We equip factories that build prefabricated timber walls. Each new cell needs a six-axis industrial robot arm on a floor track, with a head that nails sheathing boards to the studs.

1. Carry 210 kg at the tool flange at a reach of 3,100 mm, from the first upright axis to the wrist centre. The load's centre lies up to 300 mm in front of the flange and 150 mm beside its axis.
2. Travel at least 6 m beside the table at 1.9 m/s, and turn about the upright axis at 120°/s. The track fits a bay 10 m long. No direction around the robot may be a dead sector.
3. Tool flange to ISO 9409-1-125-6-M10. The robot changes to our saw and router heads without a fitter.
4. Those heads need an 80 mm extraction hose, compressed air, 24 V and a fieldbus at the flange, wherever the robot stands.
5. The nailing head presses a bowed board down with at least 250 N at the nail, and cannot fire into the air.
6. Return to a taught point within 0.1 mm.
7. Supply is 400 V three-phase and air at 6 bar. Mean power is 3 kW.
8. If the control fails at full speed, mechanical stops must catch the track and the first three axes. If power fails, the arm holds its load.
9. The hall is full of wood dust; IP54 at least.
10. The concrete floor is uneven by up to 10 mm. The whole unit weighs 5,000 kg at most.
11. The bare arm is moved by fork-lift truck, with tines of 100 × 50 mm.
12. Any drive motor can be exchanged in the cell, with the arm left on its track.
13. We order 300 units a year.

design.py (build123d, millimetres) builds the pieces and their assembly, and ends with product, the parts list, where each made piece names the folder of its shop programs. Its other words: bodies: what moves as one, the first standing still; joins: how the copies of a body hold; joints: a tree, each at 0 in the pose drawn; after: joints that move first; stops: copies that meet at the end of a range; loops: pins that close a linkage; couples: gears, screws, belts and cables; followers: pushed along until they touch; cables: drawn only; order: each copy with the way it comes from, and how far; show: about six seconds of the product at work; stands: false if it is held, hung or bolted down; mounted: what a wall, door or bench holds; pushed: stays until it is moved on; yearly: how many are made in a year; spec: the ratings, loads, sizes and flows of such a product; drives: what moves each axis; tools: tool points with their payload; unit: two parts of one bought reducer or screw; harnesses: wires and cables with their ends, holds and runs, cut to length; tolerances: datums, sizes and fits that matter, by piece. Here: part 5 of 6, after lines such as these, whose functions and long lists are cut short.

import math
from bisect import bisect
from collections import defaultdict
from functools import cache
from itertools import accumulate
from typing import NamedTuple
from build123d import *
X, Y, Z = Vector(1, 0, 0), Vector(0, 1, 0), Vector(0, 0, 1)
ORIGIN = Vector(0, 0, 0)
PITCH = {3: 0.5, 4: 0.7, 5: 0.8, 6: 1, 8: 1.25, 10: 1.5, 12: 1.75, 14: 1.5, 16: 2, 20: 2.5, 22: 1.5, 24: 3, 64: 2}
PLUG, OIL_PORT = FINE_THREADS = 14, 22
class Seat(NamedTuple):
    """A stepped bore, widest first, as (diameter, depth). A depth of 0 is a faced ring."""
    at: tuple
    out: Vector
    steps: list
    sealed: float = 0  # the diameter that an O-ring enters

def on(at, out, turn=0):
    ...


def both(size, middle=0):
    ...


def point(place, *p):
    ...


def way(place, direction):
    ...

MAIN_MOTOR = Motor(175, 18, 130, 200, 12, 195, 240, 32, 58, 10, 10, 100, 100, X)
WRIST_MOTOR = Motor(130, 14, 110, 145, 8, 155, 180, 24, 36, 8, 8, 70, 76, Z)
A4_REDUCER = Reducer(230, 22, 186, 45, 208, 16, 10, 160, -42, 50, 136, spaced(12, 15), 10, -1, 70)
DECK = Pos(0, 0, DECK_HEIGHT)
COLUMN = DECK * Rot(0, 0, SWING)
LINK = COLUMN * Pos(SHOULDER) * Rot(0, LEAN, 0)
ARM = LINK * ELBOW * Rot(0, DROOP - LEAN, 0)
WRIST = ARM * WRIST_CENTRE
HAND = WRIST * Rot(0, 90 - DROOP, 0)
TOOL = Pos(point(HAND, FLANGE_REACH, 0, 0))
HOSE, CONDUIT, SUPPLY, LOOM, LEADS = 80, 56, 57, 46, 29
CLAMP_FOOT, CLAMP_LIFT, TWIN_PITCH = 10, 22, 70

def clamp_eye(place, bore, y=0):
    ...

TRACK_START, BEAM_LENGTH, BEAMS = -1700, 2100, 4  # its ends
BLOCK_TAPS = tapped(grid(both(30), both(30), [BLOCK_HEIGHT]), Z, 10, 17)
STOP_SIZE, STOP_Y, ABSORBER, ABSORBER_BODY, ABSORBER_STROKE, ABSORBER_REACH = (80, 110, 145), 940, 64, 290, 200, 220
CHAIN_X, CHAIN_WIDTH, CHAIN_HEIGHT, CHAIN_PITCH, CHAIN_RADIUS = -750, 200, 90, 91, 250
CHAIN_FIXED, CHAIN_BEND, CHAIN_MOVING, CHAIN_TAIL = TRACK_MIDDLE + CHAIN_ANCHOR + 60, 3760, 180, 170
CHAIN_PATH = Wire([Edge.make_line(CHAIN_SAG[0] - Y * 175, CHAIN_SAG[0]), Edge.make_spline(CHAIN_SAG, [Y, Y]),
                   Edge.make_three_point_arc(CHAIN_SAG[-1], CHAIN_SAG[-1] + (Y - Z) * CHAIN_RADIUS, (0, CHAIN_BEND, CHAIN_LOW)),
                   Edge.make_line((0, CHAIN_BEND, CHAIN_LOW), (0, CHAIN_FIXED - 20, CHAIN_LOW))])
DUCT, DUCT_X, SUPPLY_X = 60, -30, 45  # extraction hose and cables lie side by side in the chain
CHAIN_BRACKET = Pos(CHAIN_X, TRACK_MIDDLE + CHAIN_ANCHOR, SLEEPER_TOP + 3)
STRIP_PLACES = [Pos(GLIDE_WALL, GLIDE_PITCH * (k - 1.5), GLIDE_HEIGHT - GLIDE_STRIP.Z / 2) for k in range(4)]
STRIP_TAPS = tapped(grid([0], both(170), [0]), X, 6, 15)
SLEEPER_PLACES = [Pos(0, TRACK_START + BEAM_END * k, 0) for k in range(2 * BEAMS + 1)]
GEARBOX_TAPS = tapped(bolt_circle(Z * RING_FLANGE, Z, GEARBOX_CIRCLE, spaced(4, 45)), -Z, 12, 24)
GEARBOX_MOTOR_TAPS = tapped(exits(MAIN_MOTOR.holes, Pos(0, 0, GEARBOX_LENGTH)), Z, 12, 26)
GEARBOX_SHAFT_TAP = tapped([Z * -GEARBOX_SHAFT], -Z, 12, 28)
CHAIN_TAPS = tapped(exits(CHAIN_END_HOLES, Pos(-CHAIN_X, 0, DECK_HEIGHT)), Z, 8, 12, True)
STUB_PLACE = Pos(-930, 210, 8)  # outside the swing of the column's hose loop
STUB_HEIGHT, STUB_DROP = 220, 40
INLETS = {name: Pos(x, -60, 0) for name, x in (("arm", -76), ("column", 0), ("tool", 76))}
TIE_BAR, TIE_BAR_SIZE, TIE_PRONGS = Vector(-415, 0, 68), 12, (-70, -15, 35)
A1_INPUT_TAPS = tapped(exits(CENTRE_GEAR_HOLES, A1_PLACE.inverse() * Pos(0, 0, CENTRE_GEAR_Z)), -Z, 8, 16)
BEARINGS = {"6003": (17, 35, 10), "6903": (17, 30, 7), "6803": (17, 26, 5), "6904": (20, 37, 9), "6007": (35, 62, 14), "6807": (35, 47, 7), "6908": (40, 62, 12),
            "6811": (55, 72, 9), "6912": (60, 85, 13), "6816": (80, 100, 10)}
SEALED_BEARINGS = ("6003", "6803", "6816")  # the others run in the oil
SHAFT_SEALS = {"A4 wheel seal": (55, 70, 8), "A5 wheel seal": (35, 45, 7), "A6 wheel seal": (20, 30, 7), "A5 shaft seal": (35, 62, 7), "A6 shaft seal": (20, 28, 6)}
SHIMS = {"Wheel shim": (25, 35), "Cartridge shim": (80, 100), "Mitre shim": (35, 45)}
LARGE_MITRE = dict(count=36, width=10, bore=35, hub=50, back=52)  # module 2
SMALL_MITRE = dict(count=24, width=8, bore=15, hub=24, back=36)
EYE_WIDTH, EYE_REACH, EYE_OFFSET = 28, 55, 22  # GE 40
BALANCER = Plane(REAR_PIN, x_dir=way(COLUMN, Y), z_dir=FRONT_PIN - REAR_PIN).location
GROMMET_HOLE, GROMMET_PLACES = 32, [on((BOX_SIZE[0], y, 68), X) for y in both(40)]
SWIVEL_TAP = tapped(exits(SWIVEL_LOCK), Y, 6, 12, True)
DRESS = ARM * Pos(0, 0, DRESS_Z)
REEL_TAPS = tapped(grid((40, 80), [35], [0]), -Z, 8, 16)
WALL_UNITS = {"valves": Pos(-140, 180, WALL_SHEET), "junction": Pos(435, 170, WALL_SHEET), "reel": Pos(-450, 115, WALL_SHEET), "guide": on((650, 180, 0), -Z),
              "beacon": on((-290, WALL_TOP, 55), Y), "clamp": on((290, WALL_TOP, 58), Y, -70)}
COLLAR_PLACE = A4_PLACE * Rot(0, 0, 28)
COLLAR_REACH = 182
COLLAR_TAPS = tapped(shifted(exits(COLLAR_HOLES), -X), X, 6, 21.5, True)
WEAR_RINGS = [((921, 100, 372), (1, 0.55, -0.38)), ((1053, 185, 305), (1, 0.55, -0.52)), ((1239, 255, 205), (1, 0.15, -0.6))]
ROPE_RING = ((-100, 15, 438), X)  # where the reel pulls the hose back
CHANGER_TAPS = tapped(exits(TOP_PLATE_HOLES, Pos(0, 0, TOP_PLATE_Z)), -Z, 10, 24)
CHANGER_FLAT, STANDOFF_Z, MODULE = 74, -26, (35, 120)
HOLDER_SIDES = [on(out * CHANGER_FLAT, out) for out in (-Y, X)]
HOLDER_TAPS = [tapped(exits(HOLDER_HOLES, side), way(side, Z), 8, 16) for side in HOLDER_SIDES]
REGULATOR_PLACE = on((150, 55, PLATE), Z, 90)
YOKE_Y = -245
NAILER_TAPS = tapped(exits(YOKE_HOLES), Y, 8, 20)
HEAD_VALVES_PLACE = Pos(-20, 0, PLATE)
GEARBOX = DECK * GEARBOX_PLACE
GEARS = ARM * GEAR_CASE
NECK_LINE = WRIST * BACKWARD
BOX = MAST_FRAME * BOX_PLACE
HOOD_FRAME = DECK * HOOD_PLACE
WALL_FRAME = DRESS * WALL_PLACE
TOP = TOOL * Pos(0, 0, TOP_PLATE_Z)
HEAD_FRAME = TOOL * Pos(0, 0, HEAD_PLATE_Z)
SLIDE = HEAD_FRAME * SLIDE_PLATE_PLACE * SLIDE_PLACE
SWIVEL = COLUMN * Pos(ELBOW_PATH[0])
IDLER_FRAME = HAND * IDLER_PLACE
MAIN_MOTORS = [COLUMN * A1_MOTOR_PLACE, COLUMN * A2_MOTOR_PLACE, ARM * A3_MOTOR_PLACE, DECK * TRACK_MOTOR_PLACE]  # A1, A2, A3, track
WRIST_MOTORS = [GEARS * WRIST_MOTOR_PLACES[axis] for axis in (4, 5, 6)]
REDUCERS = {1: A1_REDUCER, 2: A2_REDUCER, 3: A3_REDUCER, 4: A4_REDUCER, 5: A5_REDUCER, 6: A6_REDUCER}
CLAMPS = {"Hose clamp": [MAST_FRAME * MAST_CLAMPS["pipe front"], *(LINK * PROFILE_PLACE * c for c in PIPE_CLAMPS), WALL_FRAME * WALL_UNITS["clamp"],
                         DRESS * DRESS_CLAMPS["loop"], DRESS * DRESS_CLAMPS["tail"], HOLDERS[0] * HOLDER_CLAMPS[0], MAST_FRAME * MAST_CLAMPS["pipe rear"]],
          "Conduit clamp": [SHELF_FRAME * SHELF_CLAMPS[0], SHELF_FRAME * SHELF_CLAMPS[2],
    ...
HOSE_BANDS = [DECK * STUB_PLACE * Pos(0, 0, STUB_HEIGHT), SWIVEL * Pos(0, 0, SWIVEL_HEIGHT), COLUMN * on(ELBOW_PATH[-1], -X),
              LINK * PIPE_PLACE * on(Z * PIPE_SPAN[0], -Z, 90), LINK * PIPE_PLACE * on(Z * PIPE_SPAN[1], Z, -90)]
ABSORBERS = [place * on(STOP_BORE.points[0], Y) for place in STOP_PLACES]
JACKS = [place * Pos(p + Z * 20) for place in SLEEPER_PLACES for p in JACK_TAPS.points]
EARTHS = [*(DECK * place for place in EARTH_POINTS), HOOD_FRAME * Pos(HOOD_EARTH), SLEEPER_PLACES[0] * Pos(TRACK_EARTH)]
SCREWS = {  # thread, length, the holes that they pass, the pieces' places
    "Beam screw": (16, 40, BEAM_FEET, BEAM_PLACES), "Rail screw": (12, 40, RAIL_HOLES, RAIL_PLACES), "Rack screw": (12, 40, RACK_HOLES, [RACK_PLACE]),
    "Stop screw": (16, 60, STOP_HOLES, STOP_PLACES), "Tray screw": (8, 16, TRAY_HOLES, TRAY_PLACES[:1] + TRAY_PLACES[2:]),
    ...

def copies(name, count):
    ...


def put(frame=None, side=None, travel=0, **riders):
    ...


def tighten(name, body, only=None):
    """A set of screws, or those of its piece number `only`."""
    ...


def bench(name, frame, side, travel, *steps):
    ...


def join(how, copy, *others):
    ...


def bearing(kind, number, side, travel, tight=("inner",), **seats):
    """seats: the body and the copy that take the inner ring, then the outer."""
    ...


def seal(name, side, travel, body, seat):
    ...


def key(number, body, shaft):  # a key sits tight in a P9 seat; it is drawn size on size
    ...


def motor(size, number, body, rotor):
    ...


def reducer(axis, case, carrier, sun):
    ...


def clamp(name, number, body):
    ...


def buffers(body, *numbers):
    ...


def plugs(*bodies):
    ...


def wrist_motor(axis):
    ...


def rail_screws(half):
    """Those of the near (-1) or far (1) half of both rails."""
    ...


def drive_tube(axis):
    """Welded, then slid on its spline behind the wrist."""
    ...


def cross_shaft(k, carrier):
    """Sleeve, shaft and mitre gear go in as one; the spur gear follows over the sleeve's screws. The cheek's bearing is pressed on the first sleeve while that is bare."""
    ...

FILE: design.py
track_steps = [
    put(track=copies("Sleeper", len(SLEEPER_PLACES))), put(DECK, Z, 30, track=copies("Jacking screw", len(JACKS))),
    put(DECK, Z, 30, track=[join("press", name, f"Sleeper-{k + 1 + k % 2}") for k, name in enumerate(copies("Beam dowel", 2 * BEAMS))]),
    put(DECK, Z, 100, track=copies("Track beam", BEAMS)), tighten("Beam screw", "track"),
    *[put(DECK, Z, 100, track=f"Guide rail-{k + 1}", carriage=copies("Guide block", 6)[3 * k:3 * k + 3]) for k in range(2)],
    rail_screws(1), rail_screws(-1) | {"aside": dict.fromkeys(copies("Guide block", 6), Y * 2 * BEAM_LENGTH)},
    put(DECK, Z, 100, track="Rack-1"), tighten("Rack screw", "track"), put(DECK, Z, 100, track=copies("End stop", 4)), tighten("Stop screw", "track"),
    *[step for k, place in enumerate(ABSORBERS, 1) for step in (
        put(place, Z, ABSORBER_BODY + 10, track=f"Shock absorber-{k}"), put(place, -Z, ABSORBER_BODY - 100, track=f"Absorber nut-{k}"))],
    put(DECK, Z, 100, track=copies("Chain tray", BEAMS)), tighten("Tray screw", "track"),
    put(DECK, Z, 100, track="Tray end-1"), tighten("Tray end screw", "track"),
    put(DECK, Z, 150, track=copies("Glide rail", 2)), tighten("Glide rail screw", "track"),
    put(DECK, Z, 100, track=copies("Glide strip", 2 * len(STRIP_PLACES))), *[tighten("Glide strip screw", "track", k) for k in (1, 2)], tighten("Earth screw", "track", 4),
    put(DECK, Z, 200, track="Chain bracket-1", carriage="Energy chain-1"), tighten("Chain anchor screw", "track"),
    *bench("carriage", DECK, Z, 300,
           put(carriage="Drive bracket-1"),
           *bench("track gearing", GEARBOX, Z, 140,
                  put(carriage="Track gearbox case-1", track_pinion="Track gearbox output-1", track_rotor="Track gearbox input-1"),
                  put(GEARBOX, -Z, 130, carriage=join("clamp", "Eccentric ring-1", "Drive bracket-1")), tighten("Gearbox screw", "carriage"),
                  put(GEARBOX, -Z, 60, track_pinion=join("press", "Track pinion-1", "Track gearbox output-1")),
                  put(GEARBOX, -Z, 20, track_pinion="Pinion washer-1"), tighten("Track pinion screw", "track_pinion")),
           tighten("Eccentric screw", "carriage"), put(GEARBOX, Z, 80, **motor("Main", 4, "carriage", "track_rotor")),
           tighten("Main motor screw", "carriage", 4), put(DECK, Z, 300, carriage="Carriage-1"),
           tighten("Hanger screw", "carriage")),
    tighten("Block screw", "carriage"), put(DECK, Z, 50, carriage="Drag plate-1"), tighten("Drag plate screw", "carriage"), tighten("Chain end screw", "carriage"),
    *clamp("Supply clamp", 1, "carriage"), *clamp("Lead clamp", 2, "carriage"),
    put(DECK, Z, 30, carriage=[join("press", name, "Carriage-1") for name in copies("Base dowel", 2)])]
column_steps = [
    *bench("foot", DECK, Z, 400,
           put(column="Rotating column-1"),
           *bench("A1 gearing", COLUMN, -Z, 200, reducer(1, "column", "carriage", "centre_gear"), put(COLUMN, Z, 40, centre_gear="Centre gear-1"),
                  tighten("Centre gear screw", "centre_gear")),
           tighten("A1 case screw", "column"),
           *bench("base", DECK, -Z, 250, put(carriage="Base-1"), put(DECK, Z, 40, carriage=join("press", "Tube seal-1", "Base-1")),
                  *bench("A1 stop", DECK, Z, 90, put(slider="Stop slider-1"), *buffers("slider", 1, 2)),
                  put(DECK, Z, 70, carriage="Stop cover-1"), tighten("Stop cover screw", "carriage")),
           tighten("A1 hub screw", "carriage")),
    tighten("Base screw", "carriage"),
    put(COLUMN, Z, 300, column="Cable tube-1"), tighten("Cable tube screw", "column"), put(COLUMN, Z, 300, column=join("snap", "Tube liner-1", "Cable tube-1")),
    *bench("A1 motor", COLUMN, Z, 200, put(**motor("Main", 1, "column", "a1_rotor")), put(COLUMN, -Z, 70, a1_rotor="A1 pinion-1"), tighten("A1 pinion screw", "a1_rotor")),
    tighten("Main motor screw", "column", 1), put(COLUMN, Z, 30, column="Conduit shelf-1"), tighten("Shelf screw", "column"),
    *clamp("Conduit clamp", 1, "column"), *clamp("Conduit clamp", 2, "column"), *clamp("Loom clamp", 1, "column"),
    *bench("link", LINK, -Y, 60, put(link="Link arm-1"), *buffers("link", 3, 4), *plugs("link"), reducer(2, "link", "column", "a2_rotor"), tighten("A2 case screw", "link")),
    tighten("A2 hub screw", "column"), put(COLUMN, Y, 200, **motor("Main", 2, "column", "a2_rotor")), tighten("Main motor screw", "column", 2),
    *bench("counterbalance", COLUMN, Z, 120,
           put(balancer_rod="Piston-1"), put(BALANCER, Z, 35, balancer_rod=join("snap", "Piston seal-1", "Piston-1")),
           put(BALANCER, -Z, 20, balancer_rod=join("snap", "Piston guide band-1", "Piston-1")),
           put(BALANCER, Z, 20, balancer_rod=join("snap", "Piston O ring-1", "Piston-1")), put(BALANCER, Z, 30, balancer_rod="Piston rod-1"),
           tighten("Piston screw", "balancer_rod"), put(BALANCER, Z, 620, balancer="Balancer barrel-1"),
           *bench("gland", BALANCER, Z, 400, put(balancer="Balancer gland-1"),
                  *[put(BALANCER, side, 40, balancer=join("snap", f"{name}-1", "Balancer gland-1"))
                    for name, side in (("Rod seal", -Z), ("Rod wiper", Z), ("Gland O ring", -Z))],
                  put(BALANCER, -Z, 40, balancer=join("press", "Rod guide bush-1", "Balancer gland-1"))),
           tighten("Gland screw", "balancer"), put(BALANCER, -Z, 30, balancer="Balancer cap-1"), tighten("Barrel cap screw", "balancer"),
           put(BALANCER, -Z, 15, balancer="Breather-1"), put(BALANCER, -Z, 40, balancer="Rod end-1"), put(BALANCER, Z, 40, balancer_rod="Rod end-2"),
           put(BALANCER, Y, 10, balancer="Port washer-1"), put(BALANCER, Y, 30, balancer="Nitrogen accumulator-1"),  # oil and gas go in once the arm is complete
           put(BALANCER, -Z, 275, balancer=join("clamp", "Accumulator clip-1", "Balancer barrel-1", "Nitrogen accumulator-1")),
           put(BALANCER, Y, 10, balancer="Port washer-2"), put(BALANCER, Y, 120, balancer="Banjo screw-1")),
    put(COLUMN, Z, 70, column="Pin spacer-1", link="Pin spacer-2"), put(COLUMN, -Y, 78, column="Pivot pin-1", link="Pivot pin-2"),
    tighten("Pin screw", "column", 1), tighten("Pin screw", "link", 2),
    *bench("mast", COLUMN, Z, 400,
           put(column="Mast-1"), *clamp("Hose clamp", 1, "column"), *clamp("Hose clamp", 8, "column"), *clamp("Lead clamp", 1, "column"),
           put(COLUMN, X, 300, column=join("clamp", "Pipe elbow-1", "Hose clamp-1", "Hose clamp-8")), put(BOX, Z, 30, column="Resolver box-1"),
           tighten("Box screw", "column"), put(BOX, Z, 100, column="Resolver board-1"), tighten("Board screw", "column"),
           put(BOX, X, 20, column=[join("snap", name, "Resolver box-1") for name in copies("Grommet", 2)])),
    tighten("Mast screw", "column")]
arm_steps = [
    *bench("arm", ARM, Y, 80, put(arm="Arm-1"), *buffers("arm", 5, 6), reducer(3, "arm", "link", "a3_rotor"), tighten("A3 case screw", "arm")),
    tighten("A3 hub screw", "link"), put(ARM, Y, 150, **motor("Main", 3, "arm", "a3_rotor")), tighten("Main motor screw", "arm", 3),
    put(ARM, X, 90, arm=join("press", "A4 input seal-1", "Arm-1")), seal("A4 wheel seal", -Z, 120, "arm", "Arm-1")]

gear_steps = [  # A5's spline is sleeved as it passes its seal on the bench; each wheel is turned until its spline enters its own hub
    *bench("hollow wheels", GEARS, -Z, 190, put(a4_line="A4 wheel-1"), bearing("6912", 1, Z, 100, a4_line="A4 wheel-1", arm="Arm-1"),
           bearing("6811", 1, Z, 70, a4_line="A4 wheel-1", arm="Arm-1"), seal("A5 wheel seal", -Z, 70, "a4_line", "A4 wheel-1"),
           *bench("A5 wheel", GEARS, -Z, 120, put(a5_line="A5 wheel-1"), bearing("6908", 1, Z, 110, a5_line="A5 wheel-1", a4_line="A4 wheel-1"),
                  bearing("6807", 1, Z, 70, a5_line="A5 wheel-1", a4_line="A4 wheel-1"), seal("A6 wheel seal", -Z, 30, "a5_line", "A5 wheel-1"))),
    *bench("A6 wheel", GEARS, -Z, 160, put(a6_line="A6 wheel-1"), bearing("6904", 1, Z, 110, a6_line="A6 wheel-1", a5_line="A5 wheel-1"),
           bearing("6003", 6, -Z, 20, a6_line="A6 wheel-1", arm="Motor plate-1")),
    put(GEARS, -Z, 20, arm=[join("press", name, "Arm-1") for name in copies("Plate dowel", 2)]),
    *bench("motor plate", GEARS, -Z, 40, put(arm="Motor plate-1"), put(GEARS, Z, 20, arm="Wheel shim-1")),
    tighten("Motor plate screw", "arm"), *wrist_motor(4), *wrist_motor(5), *wrist_motor(6)]
wrist_steps = [
    *bench("wrist", WRIST, X, 1350,
           put(wrist="Wrist body-1"), put(HAND, X, 250, hand="Swing frame-1"), put(HAND, -Y, 60, hand=join("press", "Cheek seal-1", "Swing frame-1")),
           *cross_shaft(1, "wrist"), *cross_shaft(2, "hand"),
           *bench("idler", IDLER_FRAME, Z, 50, put(idler="Idler gear-1"), bearing("6003", 5, Z, 20, ("inner", "outer"), hand="Idler post-1", idler="Idler gear-1"),
                  put(IDLER_FRAME, Z, 40, hand="Idler post-1")),
           tighten("Idler screw", "hand"), put(HAND, -Y, 40, hand="Gear cover-1"), tighten("Cover screw", "hand"),
           put(NECK_LINE, Z, 40, wrist="Cartridge shim-1"),
           *bench("cartridge", NECK_LINE, Z, 300,
                  put(a5_line="A5 shaft-1"), key(1, "a5_line", "A5 shaft-1"), put(NECK_LINE, -Z, 30, a5_line=join("press", "Large mitre pinion-1", "A5 shaft-1")),
                  seal("A6 shaft seal", -Z, 40, "a5_line", "A5 shaft-1"), bearing("6007", 1, Z, 440, a5_line="A5 shaft-1", wrist="Bearing cartridge-1"),
                  put(NECK_LINE, Z, 440, wrist="Bearing cartridge-1"), bearing("6007", 2, Z, 260, a5_line="A5 shaft-1", wrist="Bearing cartridge-1"),
                  seal("A5 shaft seal", Z, 240, "wrist", "Bearing cartridge-1"),
                  *bench("A6 shaft", NECK_LINE, -Z, 510, put(a6_line="A6 shaft-1"), bearing("6903", 1, -Z, 40, a6_line="A6 shaft-1", a5_line="A5 shaft-1"),
                         put(NECK_LINE, -Z, 30, a6_line="Mesh ring-3"), key(2, "a6_line", "A6 shaft-1"),
                         put(NECK_LINE, -Z, 30, a6_line=join("press", "Small mitre pinion-1", "A6 shaft-1"))),
                  bearing("6803", 1, Z, 50, a6_line="A6 shaft-1", a5_line="A5 shaft-1")),
           tighten("Cartridge screw", "wrist"),
           *bench("A5 gearing", HAND, Y, 120, reducer(5, "hand", "wrist", "a5_input"), put(HAND, -Y, 40, a5_input="Mitre shim-1"), key(7, "a5_input", "A5 reducer input-1"),
                  put(HAND, -Y, 40, a5_input=join("press", "Large mitre wheel-1", "A5 reducer input-1"))),
           tighten("A5 hub screw", "wrist"), put(HAND, Y, 60, hand="Drum cap-1"), tighten("A5 case screw", "hand"),
           *bench("A6 gearing", HAND, X, 100, reducer(6, "hand", "flange", "a6_input"),
                  put(HAND, -X, 30, a6_input=join("press", "Small mitre pinion-2", "A6 reducer input-1"))),
           tighten("A6 case screw", "hand"), put(HAND, X, 30, flange="Tool flange-1"), tighten("A6 hub screw", "flange"),
           reducer(4, "arm", "wrist", "a4_line") | {"from": way(WRIST, -X)}, tighten("A4 hub screw", "wrist"), *drive_tube(6), *drive_tube(5), *drive_tube(4)),
    *[put(arm=copies("A4 case screw", A4_REDUCER.count)[half]) | {"path": [way(ARM, X * 50), way(ARM, Z * side)]}
      for half, side in ((slice(8), 250), (slice(8, None), -250))],
    put(ARM * COLLAR_PLACE, X, 160, arm=[join("clamp", "Upper collar-1", "A4 reducer case-1"), "Conduit holder-1"]),
    put(ARM * COLLAR_PLACE, -X, 160, arm=join("clamp", "Lower collar-1", "A4 reducer case-1")), tighten("Collar screw", "arm")]
head_steps = [
    put(TOOL, -Z, 20, flange=join("press", "Dowel-1", "Tool flange-1")), put(TOOL, -Z, 40, flange="Changer master-1, Changer plate-1"), tighten("Changer screw", "flange"),
    *[step for k, side in enumerate(HOLDER_SIDES, 1) for step in (
        put(TOOL * side, Z, 20, flange=copies("Profile spacer", 6)[2 * k:2 * k + 2]), put(TOOL * side, Z, 20, flange=f"Clamp plate-{k}"), tighten("Standoff screw", "flange", k))],
    *clamp("Hose clamp", 7, "flange"), *clamp("Conduit clamp", 6, "flange"),
    *bench("neck", TOOL, -Z, 200,
           put(flange="Top plate-1"), put(TOOL, -Z, 20, flange=copies("Head post", 4)), tighten("Post head screw", "flange"),
           put(TOOL, Z, 100, flange="Air regulator-1"), tighten("Regulator screw", "flange")),
    tighten("Top plate screw", "flange"),
    *bench("head", TOOL, -Z, 120,
           put(flange="Slide plate-1"), put(SLIDE, Z, 30, flange="Feed cylinder-1", nailer="Feed yoke-1"), tighten("Slide screw", "flange"),
           put(TOOL, -Z, 30, nailer="Nailer-1", shoe="Nose shoe-1"), tighten("Nailer screw", "nailer"), put(TOOL, Z, 30, flange="Head plate-1"),
           put(TOOL, -Z, 30, flange="Stud sensor-1"), tighten("Sensor screw", "flange"), put(TOOL, -Z, 30, flange=copies("Side frame", 2)), tighten("Frame screw", "flange"),
           put(TOOL, -Y, 90, flange="Nailer guard-1"), tighten("Guard screw", "flange"),
           put(TOOL, Z, 30, flange="Valve terminal-2"), tighten("Valve screw", "flange", 2), put(TOOL, X, 100, flange="Sensor visor-1"), tighten("Visor screw", "flange")),
    tighten("Post foot screw", "flange"), put(TOOL, -Z, 30, flange="Pressure foot-1"), tighten("Foot screw", "flange")]
dress_steps = [
    *clamp("Twin clamp", 1, "link"), *clamp("Twin clamp", 2, "link"), put(LINK, -Y, 20, link=copies("Profile spacer", 2)), put(LINK, -Y, 60, link="Pipe profile-1"),
    tighten("Profile screw", "link"), *clamp("Hose clamp", 2, "link"), *clamp("Hose clamp", 3, "link"),
    put(LINK, Z, 420, link=join("clamp", "Link pipe-1", "Hose clamp-2", "Hose clamp-3")),
    put(DRESS, Z, 30, arm="Dress plate-1"), tighten("Dress plate screw", "arm"), *clamp("Conduit clamp", 3, "arm"), *clamp("Conduit clamp", 4, "arm"),
    *clamp("Conduit clamp", 5, "arm"), *clamp("Loom clamp", 2, "arm"), *clamp("Hose clamp", 5, "arm"), *clamp("Hose clamp", 6, "arm"),
    *clamp("Conduit guide", 1, "arm"), put(DRESS, Z, 30, arm="Conduit retractor-1"), tighten("Retractor screw", "arm"),
    put(DRESS, Z, 130, arm="Conduit cowl-1"), tighten("Cowl screw", "arm"),
    *bench("wall", DRESS, Z, 150,
           put(arm="Dress wall-1"), put(WALL_FRAME, Z, 120, arm="Valve terminal-1, Junction box-1, Spring reel-1"), tighten("Valve screw", "arm", 1),
           tighten("Junction screw", "arm"), tighten("Reel screw", "arm"), put(WALL_FRAME, -Z, 30, arm="Hose guide-1"), tighten("Guide screw", "arm"),
           put(DRESS, Z, 30, arm="Beacon-1"), tighten("Beacon screw", "arm"), *clamp("Hose clamp", 4, "arm")),
    tighten("Wall screw", "arm"),
    *bench("hood", HOOD_FRAME, Z, 100, put(carriage="Connector hood-1"), put(HOOD_FRAME, Z, 30, carriage=copies("Inlet socket", len(INLETS))),
           tighten("Inlet screw", "carriage"), put(HOOD_FRAME, -Z, 10, carriage=join("glue", "Hood gasket-1", "Connector hood-1"))),
    tighten("Hood screw", "carriage"), *[tighten("Earth screw", "carriage", k) for k in (1, 2, 3)], put(DECK, -Y, 20, carriage="Side cover-1"), tighten("Side cover screw", "carriage"),
    put(DECK, Z, 50, carriage="Hose stub-1"), tighten("Stub screw", "carriage"),
    # The swivel's housing turns with the column; the hose holds its spigot still with the carriage
    put(SWIVEL, Z, 50, column=join("clamp", "Swivel housing-1", "Pipe elbow-1"), carriage="Swivel spigot-1"), tighten("Swivel screw", "column"),
    # Each band clamps the hose's cuff on its pipe; the cuffs are left out
    *[put(place, Z, 50, **{body: join("clamp", f"Hose band-{k + 1}", pipe)}) for k, (place, (body, pipe)) in enumerate(zip(
        HOSE_BANDS, [("carriage", "Hose stub-1"), ("carriage", "Swivel spigot-1"), ("column", "Pipe elbow-1"), *[("link", "Link pipe-1")] * 2]))],
    put(BOX, Z, 30, column="Box lid-1"), tighten("Lid screw", "column")]


# ================================================================ Wiring
# Rails, all from the controller cabinet, which is left out. Each is fused there; the stop button cuts the drives and lets the brakes fall.
#   400 V 3~  a servo drive for each motor; at rated torque 21 A to A1, A2, A3 and the track (M40), 7.5 A to A4, A5 and A6 (M23), and three times that for a second
#             or two. Screened cables of 10 and 1.5 mm2 run to the base; in the arm, single fine-stranded cores of 6 and 1.5 mm2 take A1's twist,
#             in closed corrugated conduit all the way from the base to a fitting on each motor's plug
#   earth     a core to each motor's housing, and so to its casting; 10 mm2 to a screw of its own on the base and on the track, and on to the hood
#   24 V      brake outputs, 1.2 A each, on two cores of the motor's cable
#   24 V      0.2 A to the resolver board, with RS-485 (4x0.25); the board reads resolver and Pt1000 of A1 to A6 (8x0.25), the cabinet those of the track.
#             The screens end on the board's last pins, and through its screws on the box. It keeps the motors' turn counts while the brakes hold
#   24 V      2 A and the fieldbus to the junction box (4x0.75), and from there to both valve terminals and the stud sensor;
#             an output of the arm's terminal switches the beacon, and an input of the head's reads the feed cylinder's switch
#   air       6 bar to the junction box; through the arm's valves to the changer's lock, through the regulator and the head's valves to the feed cylinder
#             and the nailer, which fires as its shoe is pressed on the board
DATA_NETS, SCREEN = ["+24V", "GND", "RS485_A", "RS485_B"], "SCREEN"
TOOL_NETS = ["TOOL_24V", "TOOL_0V", "CAN_H", "CAN_L"]  # pins 2 to 5 of an M12 plug, as CiA 303-1 has them


def resolver_nets(axis):
    return ["EXC", "GND", f"SIN{axis}", f"SIN{axis}_N", f"COS{axis}", f"COS{axis}_N", f"TEMP{axis}", "GND"]


def plug(copy, frame, at, out, by, **more):
    return {"on": copy, "by": by, "at": point(frame, at), "out": way(frame, out), **more}


def motor_plugs(*axes):
    """The power plug m and the resolver plug r of each motor; the track is axis 7."""
    ends = {}
    for axis in axes:
        size, m, places, k = ("Wrist", WRIST_MOTOR, WRIST_MOTORS, axis - 3) if 4 <= axis <= 6 else ("Main", MAIN_MOTOR, MAIN_MOTORS, min(axis, 4))
        for letter, side, by in (("m", 1, "M40 6" if m is MAIN_MOTOR else "M23 6"), ("r", -1, "M17 9")):
            ends[f"{letter}{axis}"] = plug(f"{size} motor resolver-{k}", places[k - 1], m.socket(side), m.plugs_out, by, keyed="by its length and label")
    return ends


def inlet(name, inside):
    socket, frame = f"Inlet socket-{list(INLETS).index(name) + 1}", HOOD_FRAME * INLETS[name]
    if inside:
        return plug("Connector hood-1", frame, Z * -14, -Z, "heavy-duty 24", drawn=socket, amps=40, keyed="coding pins")
    return plug(socket, frame, Z * 26, Z, "heavy-duty 24", row=way(frame, Y), amps=40, keyed="coding pins")


def board_plugs(*numbers):
    """They are plugged on the bench: the box comes to the robot with its leads."""
    return {f"j{n}": {"board": "Resolver board-1", "ref": f"J{n}", "keyed": "by its length and label", "fitted_in_place": True, "after": "Board screw-1"} for n in numbers}


def grip(copy, frame, at, along):
    return {"by": copy, "at": point(frame, at), "along": way(frame, along)}


def eye(name, number, y=0):
    return grip(f"{name}-{number}", CLAMPS[name][number - 1], clamp_eye(Pos(), {"Supply clamp": SUPPLY, "Loom clamp": LOOM, "Lead clamp": LEADS}.get(name, CONDUIT), y), X)


def tie(number, bundle):
    return {"tie": "Base-1", "at": point(DECK, TIE_BAR + Vector(-32, TIE_PRONGS[number], (TIE_BAR_SIZE + bundle) / 2 + 1)), "along": X}


def grommet(number):
    return grip(f"Grommet-{number}", BOX * GROMMET_PLACES[number - 1], Z * -2, Z)


def led(frame, *points):
    return [point(frame, p) for p in points]


def ducted(*via, bore=42):
    return {"via": via, "cover": f"conduit {bore}"}


def tied(*via):
    return {"via": via, "cover": "ties"}


def motor_cores(axis):
    """Net, colour, section and amps, in the order of the plug's pins."""
    size, amps = (1.5, 7.5) if 4 <= axis <= 6 else (6, 21)
    return [(f"U{axis}", "black", size, amps), (f"V{axis}", "brown", size, amps), ("PE", "green-yellow", size, 0), (f"BRAKE{axis}", "red", 0.75, 1.2),
            (f"BRAKE{axis}_0V", "blue", 0.75, 1.2), (f"W{axis}", "grey", size, amps)]


def motor_cable(axis, start, end, first=0, second=0):
    """first, second: the pins before its own in the two plugs."""
    cores = motor_cores(axis)
    size, d = (1.5, 10) if 4 <= axis <= 6 else (10, 20)
    return {"kind": f"6x{size} screened robot cable 600 V", "d": d, "from": start, "to": end,
            "cores": [[net, str(first + k), str(second + k), colour, amps] for k, (net, colour, _, amps) in enumerate(cores, 1)]}


def motor_wires(*axes):
    return [[net, f"inlet.{6 * n + k}", f"m{axis}.{k}", f"{size} mm2 {colour} flex 600 V", amps]
            for n, axis in enumerate(axes) for k, (net, colour, size, amps) in enumerate(motor_cores(axis), 1)]


def signal_cable(nets, start, end, first=0, second=0, size=0.25, amps=0.2):
    colours = ("white", "brown", "green", "yellow", "grey", "pink", "blue", "red")
    return {"kind": f"{len(nets)}x{size} screened robot cable, twisted pairs", "from": start, "to": end,
            "cores": [[net, str(first + k), str(second + k), colour, amps if k < 3 else 0.02] for k, (net, colour) in enumerate(zip(nets, colours), 1)]}


def board_cable(nets, start, end, first=0):
    """Its screen's drain wire takes the pin after the last core."""
    cable, last = signal_cable(nets, start, end, first), len(nets) + 1
    return cable | {"cores": [*cable["cores"], [SCREEN, str(first + last), str(last), "black", 0]]}


def tool_lines(start, end, air_start, air_end):
    return [signal_cable(TOOL_NETS, start, end, 1, 1, size=0.75, amps=2), {"kind": "PU hose 10x7", "d": 10, "from": air_start, "to": air_end}]


def lead(name, start, end, length, points, hose=0, pins=None):
    """One air hose, bus cable, or cable of a plain input or output, between two units."""
    line = {"kind": f"blue PU hose {hose}x{hose - 2}", "d": hose, "from": "a", "to": "b"} if hose else signal_cable(TOOL_NETS, "a", "b", 1, 1, size=0.34, amps=0.9)
    if pins:  # IEC 60947-5-2
        line |= {"kind": f"{len(pins)}x0.34 robot cable", "cores": [[net, str(k), str(k), {1: "brown", 3: "blue", 4: "black"}[k], 0.15] for k, net in pins.items()]}
    return {"name": name, "ends": {"a": start | {"keyed": "by its label"}, "b": end | {"keyed": "by its label"}}, "runs": [["a", length, *points, "b"]], "cables": [line]}


def earth_ring(number, out):
    place = EARTHS[number - 1]
    return {"on": f"Earth screw-{number}", "by": "ring M8", "at": place.position, "out": out, "row": way(place, Z)}


def bond(name, start, end, length, *points):
    return {"name": name, "ends": {"a": start, "b": end}, "runs": [["a", length, *points, "b"]], "wires": [["PE", "a.1", "b.1", "10 mm2 green-yellow flex"]]}


JUNCTION, ARM_VALVES, HEAD_VALVES = WALL_FRAME * WALL_UNITS["junction"], WALL_FRAME * WALL_UNITS["valves"], HEAD_FRAME * HEAD_VALVES_PLACE
REGULATOR = TOP * REGULATOR_PLACE
RELIEF = Vector(SUPPLY_X, -30, CHAIN_HEIGHT / 2)
WRIST_LEADS = {axis: [length, *led(ARM, (-300, 190, 280), (-590, 160, z))] for axis, length, z in ((4, 860, 230), (5, 980, 190), (6, 980, 150))}
harnesses = [
    # The supply is gripped at both ends of the chain; between them it is laid as a plain U, without the chain's sag
    {"name": "Supply",
     "ends": {"cabinet": {"by": "open", "at": point(CHAIN_BRACKET, RELIEF - Y * 100), "out": Y}, **{name: inlet(name, False) for name in INLETS},
              **motor_plugs(7), "earth": earth_ring(1, -Z)},
     "holds": {"fixed": grip("Chain bracket-1", CHAIN_BRACKET, RELIEF, Y),
               "moving": grip("Energy chain-1", DECK, (CHAIN_X + SUPPLY_X, CHAIN_MOVING - 50, -CHAIN_HEIGHT / 2), Y),
               "plate": eye("Supply clamp", 1), "drive": eye("Lead clamp", 2)},
     "runs": [["cabinet", 100, "fixed"], {"via": ["fixed", round(CHAIN_PATH.length) + 75, "moving"], "chain": True},
              tied("moving", 800, *led(DECK, (-706, -130, -55), (-725, -290, -65), (-700, -385, 5), (-658, -300, 60)), "plate"),
              *[tied("plate", 615 + y, *led(DECK, (-700, y, 70), (-800, y + 40, 200)), name) for name, y in zip(INLETS, (-60, 0, 60))],
              ["plate", 470, *led(DECK, (-645, 60, 30)), "drive"],
              ["drive", 745, *led(DECK, (-395, 400, 50), (-222, 580, -70)), "m7"], ["drive", 755, *led(DECK, (-410, 410, 45), (-215, 610, -110)), "r7"],
              ["drive", 230, *led(DECK, (-445, 225, 70)), "earth"]],
     "wires": [["PE", "cabinet.61", "earth.1", "10 mm2 green-yellow flex"]],
     "cables": [*[motor_cable(axis, "cabinet", "arm", 6 * axis, 6 * (axis - 3)) for axis in (3, 4, 5, 6)],
                *[motor_cable(axis, "cabinet", "column", 6 * axis, 6 * (axis - 1)) for axis in (1, 2)], motor_cable(7, "cabinet", "m7", 42),
                signal_cable(DATA_NETS, "cabinet", "column", 48, 18), signal_cable([f"TRACK_{net}" for net in resolver_nets("")], "cabinet", "r7", 52),
                *tool_lines("cabinet", "tool", "cabinet", "tool")]},
    {"name": "Column", "after": "Mast screw-1",
     "ends": {"inlet": inlet("column", True), **motor_plugs(1, 2), **board_plugs(1, 2, 7)},
     "holds": {"base": tie(1, 30), "mast": eye("Lead clamp", 1), "box": grommet(2)},
     "runs": [tied("inlet", 240, "base"), ducted("base", 1100, *led(DECK, (-90, 10, 60)), *led(COLUMN, (5, 28, 180), (5, 30, 400)), "mast", bore=23),
              ducted("mast", 730, *led(COLUMN, (-40, 150, 860), (-170, 330, 810), (-250, 350, 690)), "m1", bore=17),
              ducted("mast", 500, *led(COLUMN, (30, 130, 850), (50, 250, 790)), "m2", bore=17),
              ["mast", 610, *led(COLUMN, (-70, 70, 830), (-250, 80, 700)), "box"],
              ["box", 465, *led(COLUMN, (-310, 200, 550), (-290, 320, 600)), "r1"], ["box", 730, *led(COLUMN, (-290, 200, 520), (-120, 310, 520), (60, 290, 600)), "r2"],
              *[["box", 130, f"j{n}"] for n in (1, 2, 7)]],
     "wires": motor_wires(1, 2),
     "cables": [board_cable(DATA_NETS, "inlet", "j7", 18), *[board_cable(resolver_nets(axis), f"j{axis}", f"r{axis}") for axis in (1, 2)]]},
    {"name": "Arm", "after": "Wall screw-1",
     "ends": {"inlet": inlet("arm", True), **motor_plugs(3, 4, 5, 6), **board_plugs(3, 4, 5, 6)},
     "holds": {"base": tie(0, 38), "box": grommet(1), "loom": eye("Loom clamp", 1), "shelf": eye("Conduit clamp", 2), "low": eye("Twin clamp", 1, TWIN_PITCH / 2),
               "high": eye("Twin clamp", 2, TWIN_PITCH / 2), "arm": eye("Conduit clamp", 3), "motors": eye("Loom clamp", 2)},
     "runs": [tied("inlet", 240, "base"), ducted("base", 1190, *led(DECK, (-90, -50, 50)), *led(COLUMN, (-25, -12, 180), (-25, -14, 400), (-110, -90, 490)), "loom", bore=29),
              tied("box", 740, *led(COLUMN, (-290, 60, 635), (-150, 20, 600), (-65, -50, 520), (-150, -125, 450)), "loom"), *[["box", 130, f"j{n}"] for n in (3, 4, 5, 6)],
              ducted("loom", 490, *led(COLUMN, (-460, -250, 450)), "shelf", bore=36),
              ducted("shelf", 1010, *led(COLUMN, (0, -480, 500), (250, -475, 620)), "low"), ducted("low", 770, "high"),
              ducted("high", 1330, *led(LINK, (95, -640, 1260), (340, -650, 1490)), "arm"),
              ducted("arm", 930, *led(DRESS, (688, -95, 55), (655, -10, 55), (565, 20, 55), (380, 30, 55), (200, 205, 45)), "motors", bore=36),
              ducted("motors", 660, *led(ARM, (-170, 200, 300), (-260, 220, 235), (-260, 285, 130)), "m3", bore=17),
              ["motors", 660, *led(ARM, (-170, 210, 300), (-240, 230, 235), (-240, 295, 130)), "r3"],
              *[ducted("motors", length - 110, *points, f"m{axis}", bore=12) for axis, (length, *points) in WRIST_LEADS.items()],
              *[["motors", *run, f"r{axis}"] for axis, run in WRIST_LEADS.items()]],
     "wires": motor_wires(3, 4, 5, 6),
     "cables": [board_cable(resolver_nets(axis), f"j{axis}", f"r{axis}") for axis in (3, 4, 5, 6)]},
    {"name": "Tool", "after": "Wall screw-1",
     "ends": {"inlet": inlet("tool", True), "bus": plug("Junction box-1", JUNCTION, (55, -72, 45), -Y, "M12 5"),
              "air": plug("Junction box-1", JUNCTION, (78, 35, 62), X, "fitting")},
     "holds": {"base": tie(2, 17), "shelf": eye("Conduit clamp", 1), "low": eye("Twin clamp", 1, -TWIN_PITCH / 2),
               "high": eye("Twin clamp", 2, -TWIN_PITCH / 2), "arm": eye("Conduit clamp", 4)},
     "runs": [["inlet", 240, "base"], ["base", 1070, *led(DECK, (-70, 45, 45)), *led(COLUMN, (30, -10, 180), (28, -10, 400), (15, -90, 480)), "shelf"],
              ducted("shelf", 830, *led(COLUMN, (70, -390, 440), (300, -450, 560)), "low", bore=38), ducted("low", 770, "high", bore=38),
              ducted("high", 1240, *led(LINK, (150, -590, 1220), (350, -580, 1400)), "arm", bore=38),
              ["arm", 465, *led(DRESS, (690, -140, -40), (700, -105, 25), (590, -100, 22)), "bus"], ["arm", 670, *led(DRESS, (700, -140, -45), (775, -130, 60)), "air"]],
     "cables": tool_lines("inlet", "bus", "inlet", "air")},
    lead("Arm valves", plug("Junction box-1", JUNCTION, (-78, -40, 50), -X, "M12 5"), plug("Valve terminal-1", ARM_VALVES, (-55, -46, 46), -Y, "M12 5"), 570,
         led(WALL_FRAME, (100, 70, 55), (-120, 40, 52))),
    lead("Arm air", plug("Junction box-1", JUNCTION, (-78, 30, 30), -X, "fitting"), plug("Valve terminal-1", ARM_VALVES, (108, 28, 22), X, "fitting"), 385, [], 8),
    lead("Beacon", plug("Valve terminal-1", ARM_VALVES, (-108, 30, 48), -X, "M12 4"), plug("Beacon-1", WALL_FRAME * WALL_UNITS["beacon"], (-16, 0, 26), -X, "M12 4"), 200,
         led(WALL_FRAME, (-400, 245, 55)), pins={3: "TOOL_0V", 4: "BEACON_ON"}),  # it lies along the wall, clear of the link as the arm folds back
    lead("Stud sensor", plug("Valve terminal-2", HEAD_VALVES, (-55, -20, 62), Z, "M12 5"), plug("Stud sensor-1", HEAD_FRAME, (140, -60, -85), -Y, "M12 5"), 535,
         led(HEAD_FRAME, (-20, -40, 175), (45, -150, 110), (120, -190, -50))),
    lead("Head air", plug("Air regulator-1", REGULATOR, (28, -32, 24), X, "fitting"), plug("Valve terminal-2", HEAD_VALVES, (50, 48, 22), Y, "fitting"), 480,
         led(TOP, (150, 190, -40), (60, 180, -180)), 10),
    lead("Feed sensor", plug("Valve terminal-2", HEAD_VALVES, (-88, -20, 62), Z, "M12 5"), plug("Feed cylinder-1", SLIDE, (-42, -60, 50), Z, "M8 4"), 480,
         led(HEAD_FRAME, (-160, -70, 185), (-255, -175, 40)), pins={1: "TOOL_24V", 3: "TOOL_0V", 4: "FEED_UP"}),
    lead("Head bus", plug("Changer plate-1", TOOL, (-18, MODULE[1], -62), Y, "M12 5"), plug("Valve terminal-2", HEAD_VALVES, (-55, 20, 62), Z, "M12 5"), 345,
         led(TOOL, (-25, 215, -110), (-45, 110, -165))),
    lead("Head supply", plug("Changer plate-1", TOOL, (18, MODULE[1], -62), Y, "fitting"), plug("Air regulator-1", REGULATOR, (0, -60, 24), -Y, "fitting"), 540,
         led(TOOL, (130, 235, -15), (290, 140, -45)), 10),
    bond("Hood earth", earth_ring(2, -X), earth_ring(3, Y), 235, *led(DECK, (-590, 200, 125))),
    bond("Track earth", {"by": "open", "at": EARTHS[3].position + Vector(0, -260, 0), "out": Y, "body": "track"}, earth_ring(4, -Y), 260),
    *[lead(name, plug("Valve terminal-2", HEAD_VALVES, (x, -48, 22), -Y, "fitting"), plug(copy, SLIDE, at, Z, "fitting"), length, led(HEAD_FRAME, bow), d) | {"after": "Valve screw-3"}
      for name, d, x, copy, at, length, bow in (("Feed down", 6, -23, "Feed cylinder-1", (0, -12, 50), 360, (-130, -190, 30)),
                                                ("Feed up", 6, -3, "Feed cylinder-1", (0, -105, 50), 450, (-100, -210, -30)),
                                                ("Nailer", 8, 17, "Nailer-1", (0, YOKE_Y - 48, 84), 620, (-60, -240, -120)))]]

# ================================================================ Pieces
def made(material, finish, *names):
    return {name: {"folder": name.lower().replace(" ", "_"), "material": material, "finish": finish} for name in names}


def bought(name, finish, grams, *taps, material="steel", **more):
    threads = [{"male": False, "d": h.d, "pitch": PITCH[h.d], "from": p, "to": p - h.out * h.depth} for h in taps if h.thread for p in h.points]
    return {"bought": name, "finish": finish, "material": material, "grams": grams, "threads": threads, **more}


def stud(d, start, end, male=True):
    return [{"male": male, "d": d, "pitch": PITCH[d], "from": start, "to": end}]


def servo(size, m, name, grams):
    parts = {"housing": "black paint", "stator": "copper", "rotor": "steel", "brake": "blackened steel", "resolver": "black paint"}
    return {f"{size} motor {part}": bought(name, finish, g, *[m.shaft_tap] * (part == "rotor")) for (part, finish), g in zip(parts.items(), grams)}


def cycloidal(axis, name, case, carrier, sun, *taps):
    name = f"A{axis} {name}, with its main bearings and seals"
    return {f"A{axis} reducer case": bought(name, "blackened steel", case), f"A{axis} reducer carrier": bought(name, "steel", carrier, REDUCERS[axis].hub_holes),
            f"A{axis} reducer input": bought(name, "steel", sun, *taps), f"A{axis} lip seal": bought(name, "black rubber", 60, material="rubber FKM"),
            f"A{axis} O ring": bought(name, "black rubber", 8, material="rubber NBR")}


YELLOW, BLACK, GREY = "#e3cd16 paint", "#26262a paint", "#a9aca8 paint"
SCREW_LOCKS = {"Earth screw": "", "Regulator screw": " nylon patch"}  # a locking fluid would insulate the first, and crack the regulator's polycarbonate
pieces = {
    **made("ductile iron", YELLOW, "Carriage", "Rotating column", "Link arm", "Wrist body", "Swing frame"),
    **made("ductile iron", BLACK, "Base"), **made("ductile iron", "#4a4a4c paint", "Track beam"),
    **made("aluminium A356", YELLOW, "Arm", "Gear cover"), **made("aluminium A356", BLACK, "Resolver box"), **made("aluminium A356", GREY, "Connector hood"),
    **made("aluminium 6061-T6", YELLOW, "Drum cap", "Motor plate"),
    **made("aluminium 6061-T6", "aluminium", "Profile spacer", "Head post", "Top plate", "Head plate", "Slide plate"),
    **made("aluminium 6063-T6", "aluminium", "Pipe profile"), **made("aluminium 6063-T6", BLACK, "Link pipe"),
    **made("aluminium 5052-H32", BLACK, "Dress plate", "Dress wall", "Conduit cowl", "Box lid"),
    **made("case-hardening steel 16MnCr5", "steel", "Track pinion", "A4 spline hub", "A5 spline hub", "A6 spline hub"),
    # The fast gears are case-hardened: their flanks bear 850 MPa at most, of about 1,450 allowed. They are hobbed to size, with backlash
    # for what the quench moves, as grinding the teeth would need a gear grinder
    **made("case-hardening steel 16MnCr5", "steel", "A1 pinion", "Centre gear", "A4 pinion", "A5 pinion", "A6 pinion", "A4 wheel", "A5 wheel", "A6 wheel",
           "Cross gear", "Idler gear"),
    **made("alloy steel 42CrMo4", "steel", "A5 shaft", "A6 shaft", "Cross shaft", "Tool flange", "Pivot pin", "Stop slider"),
    **made("steel C45", "steel", "Bearing cartridge", "Bearing sleeve", "Idler post", "Pin spacer", "Cable tube", "Eccentric ring", "Piston"),
    **made("steel C45", "chrome", "Piston rod"),
    **made("structural steel S355", "steel", "A4 drive tube", "A5 drive tube", "A6 drive tube"),
    **made("structural steel S355", BLACK, "Balancer barrel", "Balancer cap", "Balancer gland", "Mast", "Stop cover"),
    **made("mild steel S235", BLACK, "End stop", "Drive bracket", "Drag plate", "Conduit shelf", "Pipe elbow", "Clamp plate", "Side cover"),
    **made("mild steel S235", "zinc steel", "Sleeper"), **made("mild steel S235", "#a8966a paint", "Side frame"), **made("mild steel S235", GREY, "Nailer guard"),
    **made("mild steel S235", YELLOW, "Pressure foot", "Sensor visor"), **made("galvanised steel DX51D", "zinc steel", "Chain tray", "Glide rail"),
    **made("PA12", "white plastic", "Hose guide", "Tube liner"), **made("FR4", "green plastic", "Resolver board"),
    **made("galvanised steel DX51D", "zinc steel", "Tray end"),
    **servo("Main", MAIN_MOTOR, "AC servo motor 400 V 5 kW, 27 N m at standstill with 21 A, 80 N m peak, 5000 rpm, with shaft seal, resolver and 24 V holding brake 45 N m",
            (5200, 10500, 6600, 2800, 900)),
    **servo("Wrist", WRIST_MOTOR, "AC servo motor 400 V 2.5 kW, 11 N m at standstill with 7.5 A, 33 N m peak, 4500 rpm, with shaft seal, resolver and 24 V holding brake 14 N m",
            (2100, 4200, 2500, 1100, 400)),
    **cycloidal(1, "hollow cycloidal reducer made to order, ratio 36, 4900 N m, 27000 N m tilting", 23000, 47000, 3200, A1_INPUT_TAPS),
    **cycloidal(2, "two-stage cycloidal reducer, ratio 267, 6000 N m", 15000, 44000, 2200),
    **cycloidal(3, "two-stage cycloidal reducer, ratio 252, 5800 N m", 14000, 37000, 2700),
    **cycloidal(4, "hollow cycloidal reducer, ratio 121, 1400 N m", 4700, 11000, 1500),
    **cycloidal(5, "two-stage cycloidal reducer, ratio 121, 1400 N m", 3100, 7200, 850),
    **cycloidal(6, "two-stage cycloidal reducer, ratio 81, 750 N m", 2100, 5200, 200),
    **{f"Track gearbox {part}": bought("planetary gearbox, ratio 10, 650 N m", finish, grams, *taps) for part, finish, grams, taps in (
        ("case", "black paint", 13000, (GEARBOX_TAPS, GEARBOX_MOTOR_TAPS)), ("output", "steel", 5500, (GEARBOX_SHAFT_TAP,)), ("input", "steel", 900, ()))},
    "Guide rail": bought("profile rail guide, size 45, ball type", "steel", 81000),
    "Guide block": bought("profile rail guide, size 45, ball type", "black paint", 3200, BLOCK_TAPS),
    "Rack": bought("ground rack, module 4, quality 6, in butted lengths", "steel", 103000),
    "Pinion washer": bought("shaft end washer 13 x 54 x 5", "steel", 85),
    "Buffer": bought("polyurethane stop buffer 80 x 40 x 40, 95 Shore A, on a steel back plate", "white rubber", 260, material="rubber PU"),
    "Shock absorber": bought("hydraulic shock absorber M64 x 2 with stop collar, stroke 200, 3400 J a stroke", "blackened steel", 5500,
                             threads=stud(ABSORBER, Z * -STOP_SIZE[1], Z * -ABSORBER_BODY)),
    "Absorber nut": bought("slotted lock nut M64 x 2", "blackened steel", 130, threads=stud(ABSORBER, ORIGIN, Z * 10, False)),
    "Jacking screw": bought("flat-point socket set screw M20 x 40", "blackened steel", 75, threads=stud(20, ORIGIN, Z * -40)),
    "Grease plug": bought("taper screw plug DIN 906 M14 x 1.5, with sealant", "zinc steel", 8, threads=stud(PLUG, ORIGIN, Z * -8)),
    "Oil plug": bought("magnetic taper screw plug DIN 906 M14 x 1.5, with sealant", "zinc steel", 8, threads=stud(PLUG, ORIGIN, Z * -8)),
    "Glide strip": bought("glide bar 25 x 20 x 518 for chain troughs, PE-UHMW, with two M6 inserts", "black plastic", 250, STRIP_TAPS, material="UHMWPE"),
    "Hood gasket": bought("self-adhesive sealing strip 7 x 6, closed-cell EPDM", "black rubber", 8, material="foam EPDM"),
    "Energy chain": bought("gliding energy chain 200 x 90, pitch 91, radius 250, with back-bending links and end brackets", "black plastic", 25000, CHAIN_TAPS,
                           material="PA6-GF30"),
    "Chain bracket": bought("gliding energy chain 200 x 90, pitch 91, radius 250, with back-bending links and end brackets", "black plastic", 900, material="PA6-GF30"),
    **{f"{size} mitre {part}": bought(f"lapped pair of hardened mitre gears, module 2, {gear['count']} teeth, {bores} with keyways", "steel", grams)
       for size, gear, bores, grams in (("Large", LARGE_MITRE, "bores 40 and 35", 310), ("Small", SMALL_MITRE, "bores 15", 120)) for part in ("pinion", "wheel")},
    "Key": bought("parallel key DIN 6885 A 5 x 5 x 14", "steel", 2.5), "Dowel": {"bought": "ISO2338 10x20"},
    "Beam dowel": {"bought": "ISO2338 16x40"}, "Base dowel": {"bought": "ISO2338 16x40"}, "Plate dowel": {"bought": "ISO2338 8x30"},
    **{f"{kind} {ring} ring": bought(f"ball bearing {kind}{' 2RS' * (kind in SEALED_BEARINGS)} C3, {d} x {outside} x {width}", "steel",
                                     round(share * width * (outside ** 2 - d ** 2) / 240))
       for kind, (d, outside, width) in BEARINGS.items() for ring, share in (("inner", 0.35), ("outer", 0.65))},
    **{name: bought(f"radial lip seal {d} x {outside} x {width}", "black rubber", round(width * (outside ** 2 - d ** 2) / 700), material="rubber FKM")
       for name, (d, outside, width) in SHAFT_SEALS.items()},
    **{name: bought(f"pack of shim rings DIN 988 {d} x {outside}", "steel", round((outside ** 2 - d ** 2) / 162)) for name, (d, outside) in SHIMS.items()},
    "Cheek seal": bought("radial lip seal 80 x 100 x 7", "black rubber", 35, material="rubber FKM"),
    "Rod seal": bought("rod lip seal 40 x 50 x 8", "black rubber", 6, material="rubber NBR"),
    "Piston seal": bought("piston lip seal 70 x 80 x 9", "black rubber", 12, material="rubber NBR"),
    "Gland O ring": bought("O-ring 74.5 x 3.5", "black rubber", 3, material="rubber NBR"),
    "Port washer": bought("bonded sealing washer 22.7 x 30 x 2", "zinc steel", 4), "Piston O ring": bought("O-ring 39.2 x 3", "black rubber", 1.2, material="rubber NBR"),
    "Tube seal": bought("radial lip seal 125 x 150 x 12", "black rubber", 110, material="rubber FKM"),
    "Mesh ring": bought("ground spacer ring 17 x 22 x 2", "steel", 2.5),
    "Rod end": bought("rod end with spherical plain bearing GE 40, stud M24", "blackened steel", 1300, threads=stud(24, Z * EYE_REACH, Z * (EYE_REACH + 30))),
    "Nitrogen accumulator": bought("bladder accumulator 3.3 l, 210 bar, nitrogen over hydraulic oil, with banjo eye, gauge, filling and bleed valves", "black paint", 11000),
    "Banjo screw": bought("hollow banjo screw M22 x 1.5, 210 bar", "zinc steel", 260, threads=stud(OIL_PORT, ORIGIN, Z * -12)),
    "Rod wiper": bought("rod wiper 40 x 48 x 5.8", "black rubber", 4, material="rubber NBR"),
    "Rod guide bush": bought("sintered bronze bush 40 x 50 x 25", "bronze", 120, material="bronze"),
    "Piston guide band": bought("split guide band 77 x 80 x 9.7, PTFE with bronze", "#6b4a2e plastic", 11, material="PTFE", flexible=True),
    "Breather": bought("sintered breather filter M10", "bronze", 12, material="brass", threads=stud(10, ORIGIN, Z * -8)),
    "A4 input seal": bought("radial lip seal 70 x 100 x 10", "black rubber", 65, material="rubber FKM"),
    "Gear washer": bought("shaft end washer 6.6 x 22 x 2", "steel", 5.5),
    "Accumulator clip": bought("twin band clip 112 and 114 with saddle", "stainless steel", 380),
    "Inlet socket": bought("heavy-duty modular bulkhead socket, 690 V, with 40 A power contacts", "grey paint", 190, material="aluminium"),
    "Grommet": bought("split cable grommet for a 32 hole", "black rubber", 6, material="rubber EPDM"),
    "Hose stub": bought("flanged duct spigot 80 to 60", "zinc steel", 2400), "Hose band": bought("bridge hose clip 80", "stainless steel", 110),
    **{f"Swivel {part}": bought("ball-bearing duct swivel 80, with clamping collar and lip seal", finish, grams, *taps, material="aluminium")
       for part, finish, grams, taps in (("housing", "#5c8436 paint", 700, (SWIVEL_TAP,)), ("spigot", "aluminium", 220, ()))},
    "Hose clamp": bought("hinged hose clamp 80", "black plastic", 190, material="PA6"),
    "Conduit clamp": bought("hinged conduit clamp 56", "black plastic", 160, material="PA6"),
    "Conduit guide": bought("hinged sliding guide for conduit 56", "black plastic", 160, material="PA6"),
    "Conduit retractor": bought("spring rope retractor 80 N", "black plastic", 600, material="PA6"),
    "Twin clamp": bought("hinged twin conduit clamp 56", "black plastic", 300, material="PA6"),
    "Loom clamp": bought(f"hinged cable clamp {LOOM} with rubber insert", "black plastic", 100, material="PA6"),
    "Lead clamp": bought(f"hinged cable clamp {LEADS} with rubber insert", "black plastic", 80, material="PA6"),
    "Supply clamp": bought(f"hinged cable clamp {SUPPLY} with rubber insert", "black plastic", 130, material="PA6"),
    "Upper collar": bought("forearm clamp 230 with gimbal conduit holder", "black paint", 1000, material="aluminium"),

    "Lower collar": bought("forearm clamp 230, plain half", "black paint", 950, COLLAR_TAPS, material="aluminium"),
    "Conduit holder": bought("forearm clamp 230 with gimbal conduit holder", "#2450c8 plastic", 140, material="PA6"),
    "Valve terminal": bought("valve terminal with fieldbus node, 7 valves, 24 V 20 W", "light grey plastic", 1700, material="aluminium"),
    "Junction box": bought("tool media distributor 160 x 145 x 100, 24 V, fieldbus and air", "#c9ccca paint", 1800),
    "Spring reel": bought("spring balancer reel 6 to 8 kg", "#e0a81c paint", 3900, REEL_TAPS, material="aluminium"),
    "Beacon": bought("LED beacon 24 V 3 W", "#f0661e plastic", 220, material="PC"),
    "Changer master": bought("tool changer ISO 9409-1-125, 300 kg, with bus, air and extraction modules", "aluminium", 4600, *HOLDER_TAPS, material="aluminium"),
    "Changer plate": bought("tool changer ISO 9409-1-125, 300 kg, with bus, air and extraction modules", "black paint", 2500, CHANGER_TAPS, material="aluminium"),
    "Air regulator": bought("filter regulator G1/4, 10 bar", "#c8602c plastic", 420, material="PC"),
    "Stud sensor": bought("laser profile sensor 24 V 6 W", "#b8a468 paint", 650, material="aluminium"),
    "Feed cylinder": bought("guided pneumatic cylinder, bore 25, stroke 70, 6 bar, with position sensor", "aluminium", 1900, material="aluminium"),
    "Feed yoke": bought("guided pneumatic cylinder, bore 25, stroke 70, 6 bar, with position sensor", "steel", 1200),
    "Nailer": bought("pneumatic coil nailer for machines, 6 bar, with sprung contact shoe", "dark grey paint", 3400, NAILER_TAPS, material="aluminium"),
    "Nose shoe": bought("pneumatic coil nailer for machines, 6 bar, with sprung contact shoe", "black plastic", 90, material="PA6"),
    **{name: {"bought": f"ISO4762 M{d}x{length} {12.9 if 'hub' in name else 10.9}" + SCREW_LOCKS.get(name, " thread lock")} for name, (d, length, *_) in SCREWS.items()}}


# ================================================================ Motion
def hinge_joint(name, parent, body, frame, axis, span=None, stands=0):
    """span: the controller's range; stands: where the axis is as drawn."""
    joint = {"name": name, "type": "hinge", "on": parent, "moves": body, "at": frame.position, "axis": way(frame, axis)}
    return joint | {"range": [end - stands for end in span]} if span else joint


def geared(follows, drive, ratio, *between):
    return {"follows": follows, "drive": drive, "ratio": ratio, "between": between}


def reduced(axis, follows, ratio):
    return geared(follows, f"A{axis}", ratio, f"A{axis} reducer input-1", f"A{axis} reducer carrier-1") | {"unit": True}


def drive(joint, size, number, rated, peak, speed):
    return {"joint": joint, "by": [f"{size} motor {part}-{number}" for part in ("stator", "rotor")], "rated": rated, "peak": peak, "speed": speed, "brake": True}


def fit(cuts, at, d, size="JS8", position=0.1):
    """The step of this diameter in the seat at a point: its band, and where it lies from the datums."""
    seat = next(cut for cut in cuts if isinstance(cut, Seat) and (Vector(cut.at) - Vector(at)).length < 1)
    exact, mouth = next((step[0], before[1]) for before, step in zip([(0, 0), *seat.steps], seat.steps) if abs(step[0] - d) < 0.5)
    return {"at": point(on(at, seat.out), exact / 2, 0, -mouth - 3), "size": size, "position": position, "ra": 1.6}


def pinned(holes):
    return [{"at": p - holes.out * 5, "size": "H7", "position": 0.05} for p in holes.points]


def drawing(face, *features):
    """Datum A is the face, B the first feature."""
    pilot, *rest = features
    return {"general": "ISO 2768-mK", "datums": [face, pilot["at"]], "features": [{k: v for k, v in pilot.items() if k != "position"}, *rest]}


def seat_face(place, reducer):
    return point(place, reducer.pilot / 2 + 3, 0, 0)


def via(body, frame, at, along):
    return [body, point(frame, at), way(frame, Vector(along).normalized())]


def ring(spot, width, ahead=0):
    """A ring round a hose, at or near one of its points."""
    body, at, along = spot
    return [[body, at + along * end, along] for end in both(width / 2, ahead)]


def band(body, number, side):
    return via(body, HOSE_BANDS[number - 1], ORIGIN, Z * side)


def clamped(body, number, side=1):
    return via(body, CLAMPS["Hose clamp"][number - 1], clamp_eye(Pos(), HOSE), X * side)


# The extraction hose and the wrist's conduit are only drawn; with them fitted, the cell uses a part of the turns of A4 and A6
extraction = [
    # The arch over A1 is 2.28 m long. It stands still as the column turns under its swivel, and has the slack to give way to the link at both ends of A1's range
    [band("carriage", 1, 1), via("carriage", DECK, (-1085, 315, 880), Z), via("carriage", DECK, (-800, 250, 1320), (1, -0.3, 0.6)),
     via("carriage", DECK, (-320, 95, 1440), (1, -0.3, 0)), band("carriage", 2, -1)],
    # The loop over A2 is 2.3 m long, so that it bends on 3.5 diameters or more over the whole range
    [band("column", 3, 1), via("column", COLUMN, (-850, -100, 750), (-0.1, -1, -0.5)), via("column", COLUMN, (-520, -480, 520), (1, -0.6, -0.35)),
     via("column", COLUMN, (70, -710, 500), (1, -0.05, 0.3)), via("link", LINK, (40, -590, 50), (0, 0.15, 1)), band("link", 4, -1)],
    [band("link", 5, 1), via("link", LINK, (-20, -572, 1230), (0.4, 0, 1)), via("link", LINK, (190, -500, 1450), (0.7, 0.5, 0.7)), clamped("arm", 4, -1),
     via("arm", ARM, (370, 230, 510), (0, 1, -0.5)), clamped("arm", 5), clamped("arm", 6), via("arm", ARM, (-580, 125, 385), (0, -1, 0.5)),
     via("arm", ARM, (-380, 16, 438), X), via("arm", ARM, (650, 14, 438), X), *[via("arm", ARM, *ring) for ring in WEAR_RINGS],
     via("hand", TOOL, (230, -110, 300), (-0.2, -0.7, -1)), clamped("flange", 7, -1), via("flange", TOOL, (-190, -235, -150), (-1, 0.1, -0.25)),
     via("flange", TOOL, (-325, -150, -105), (0, 1, 0.7)), via("flange", TOOL, (-200, -80, -40), X)]]
chain_duct = [via("carriage", DECK * STUB_PLACE, Z * -STUB_DROP, -Z), via("carriage", DECK, (-928, 60, -135), -Y),  # it goes on to the cell's extractor
              via("carriage", DECK, (-855, -70, -80), (1, 0, 0.5)),
              *[via("carriage", Pos(CHAIN_X + DUCT_X, 0, 0), at, along) for at, along in (
                  (CHAIN_PATH @ 0 - Y * 30, Y), *((CHAIN_PATH @ (k / 24), CHAIN_PATH % (k / 24)) for k in range(1, 24)), (CHAIN_PATH @ 1 - Y * CHAIN_TAIL, -Y))]]
reel_rope = [via("arm", WALL_FRAME * WALL_UNITS["reel"], (128, -45, 40), X), via("arm", ARM, Vector(ROPE_RING[0]) - Z * 50, (1, 0.5, 0.3))]
cowl_eye, head_eye = (via(body, CLAMPS["Conduit clamp"][k], clamp_eye(Pos(), CONDUIT), X * side) for body, k, side in (("arm", 4, 1), ("flange", 5, -1)))
holder_eye = via("arm", ARM * COLLAR_PLACE, (COLLAR_REACH, 0, 23), Z)
reserve = [via("arm", DRESS, at, along) for at, along in (((420, 264, 62), -X), ((340, 184, 76), -Y), ((420, 104, 62), X))]
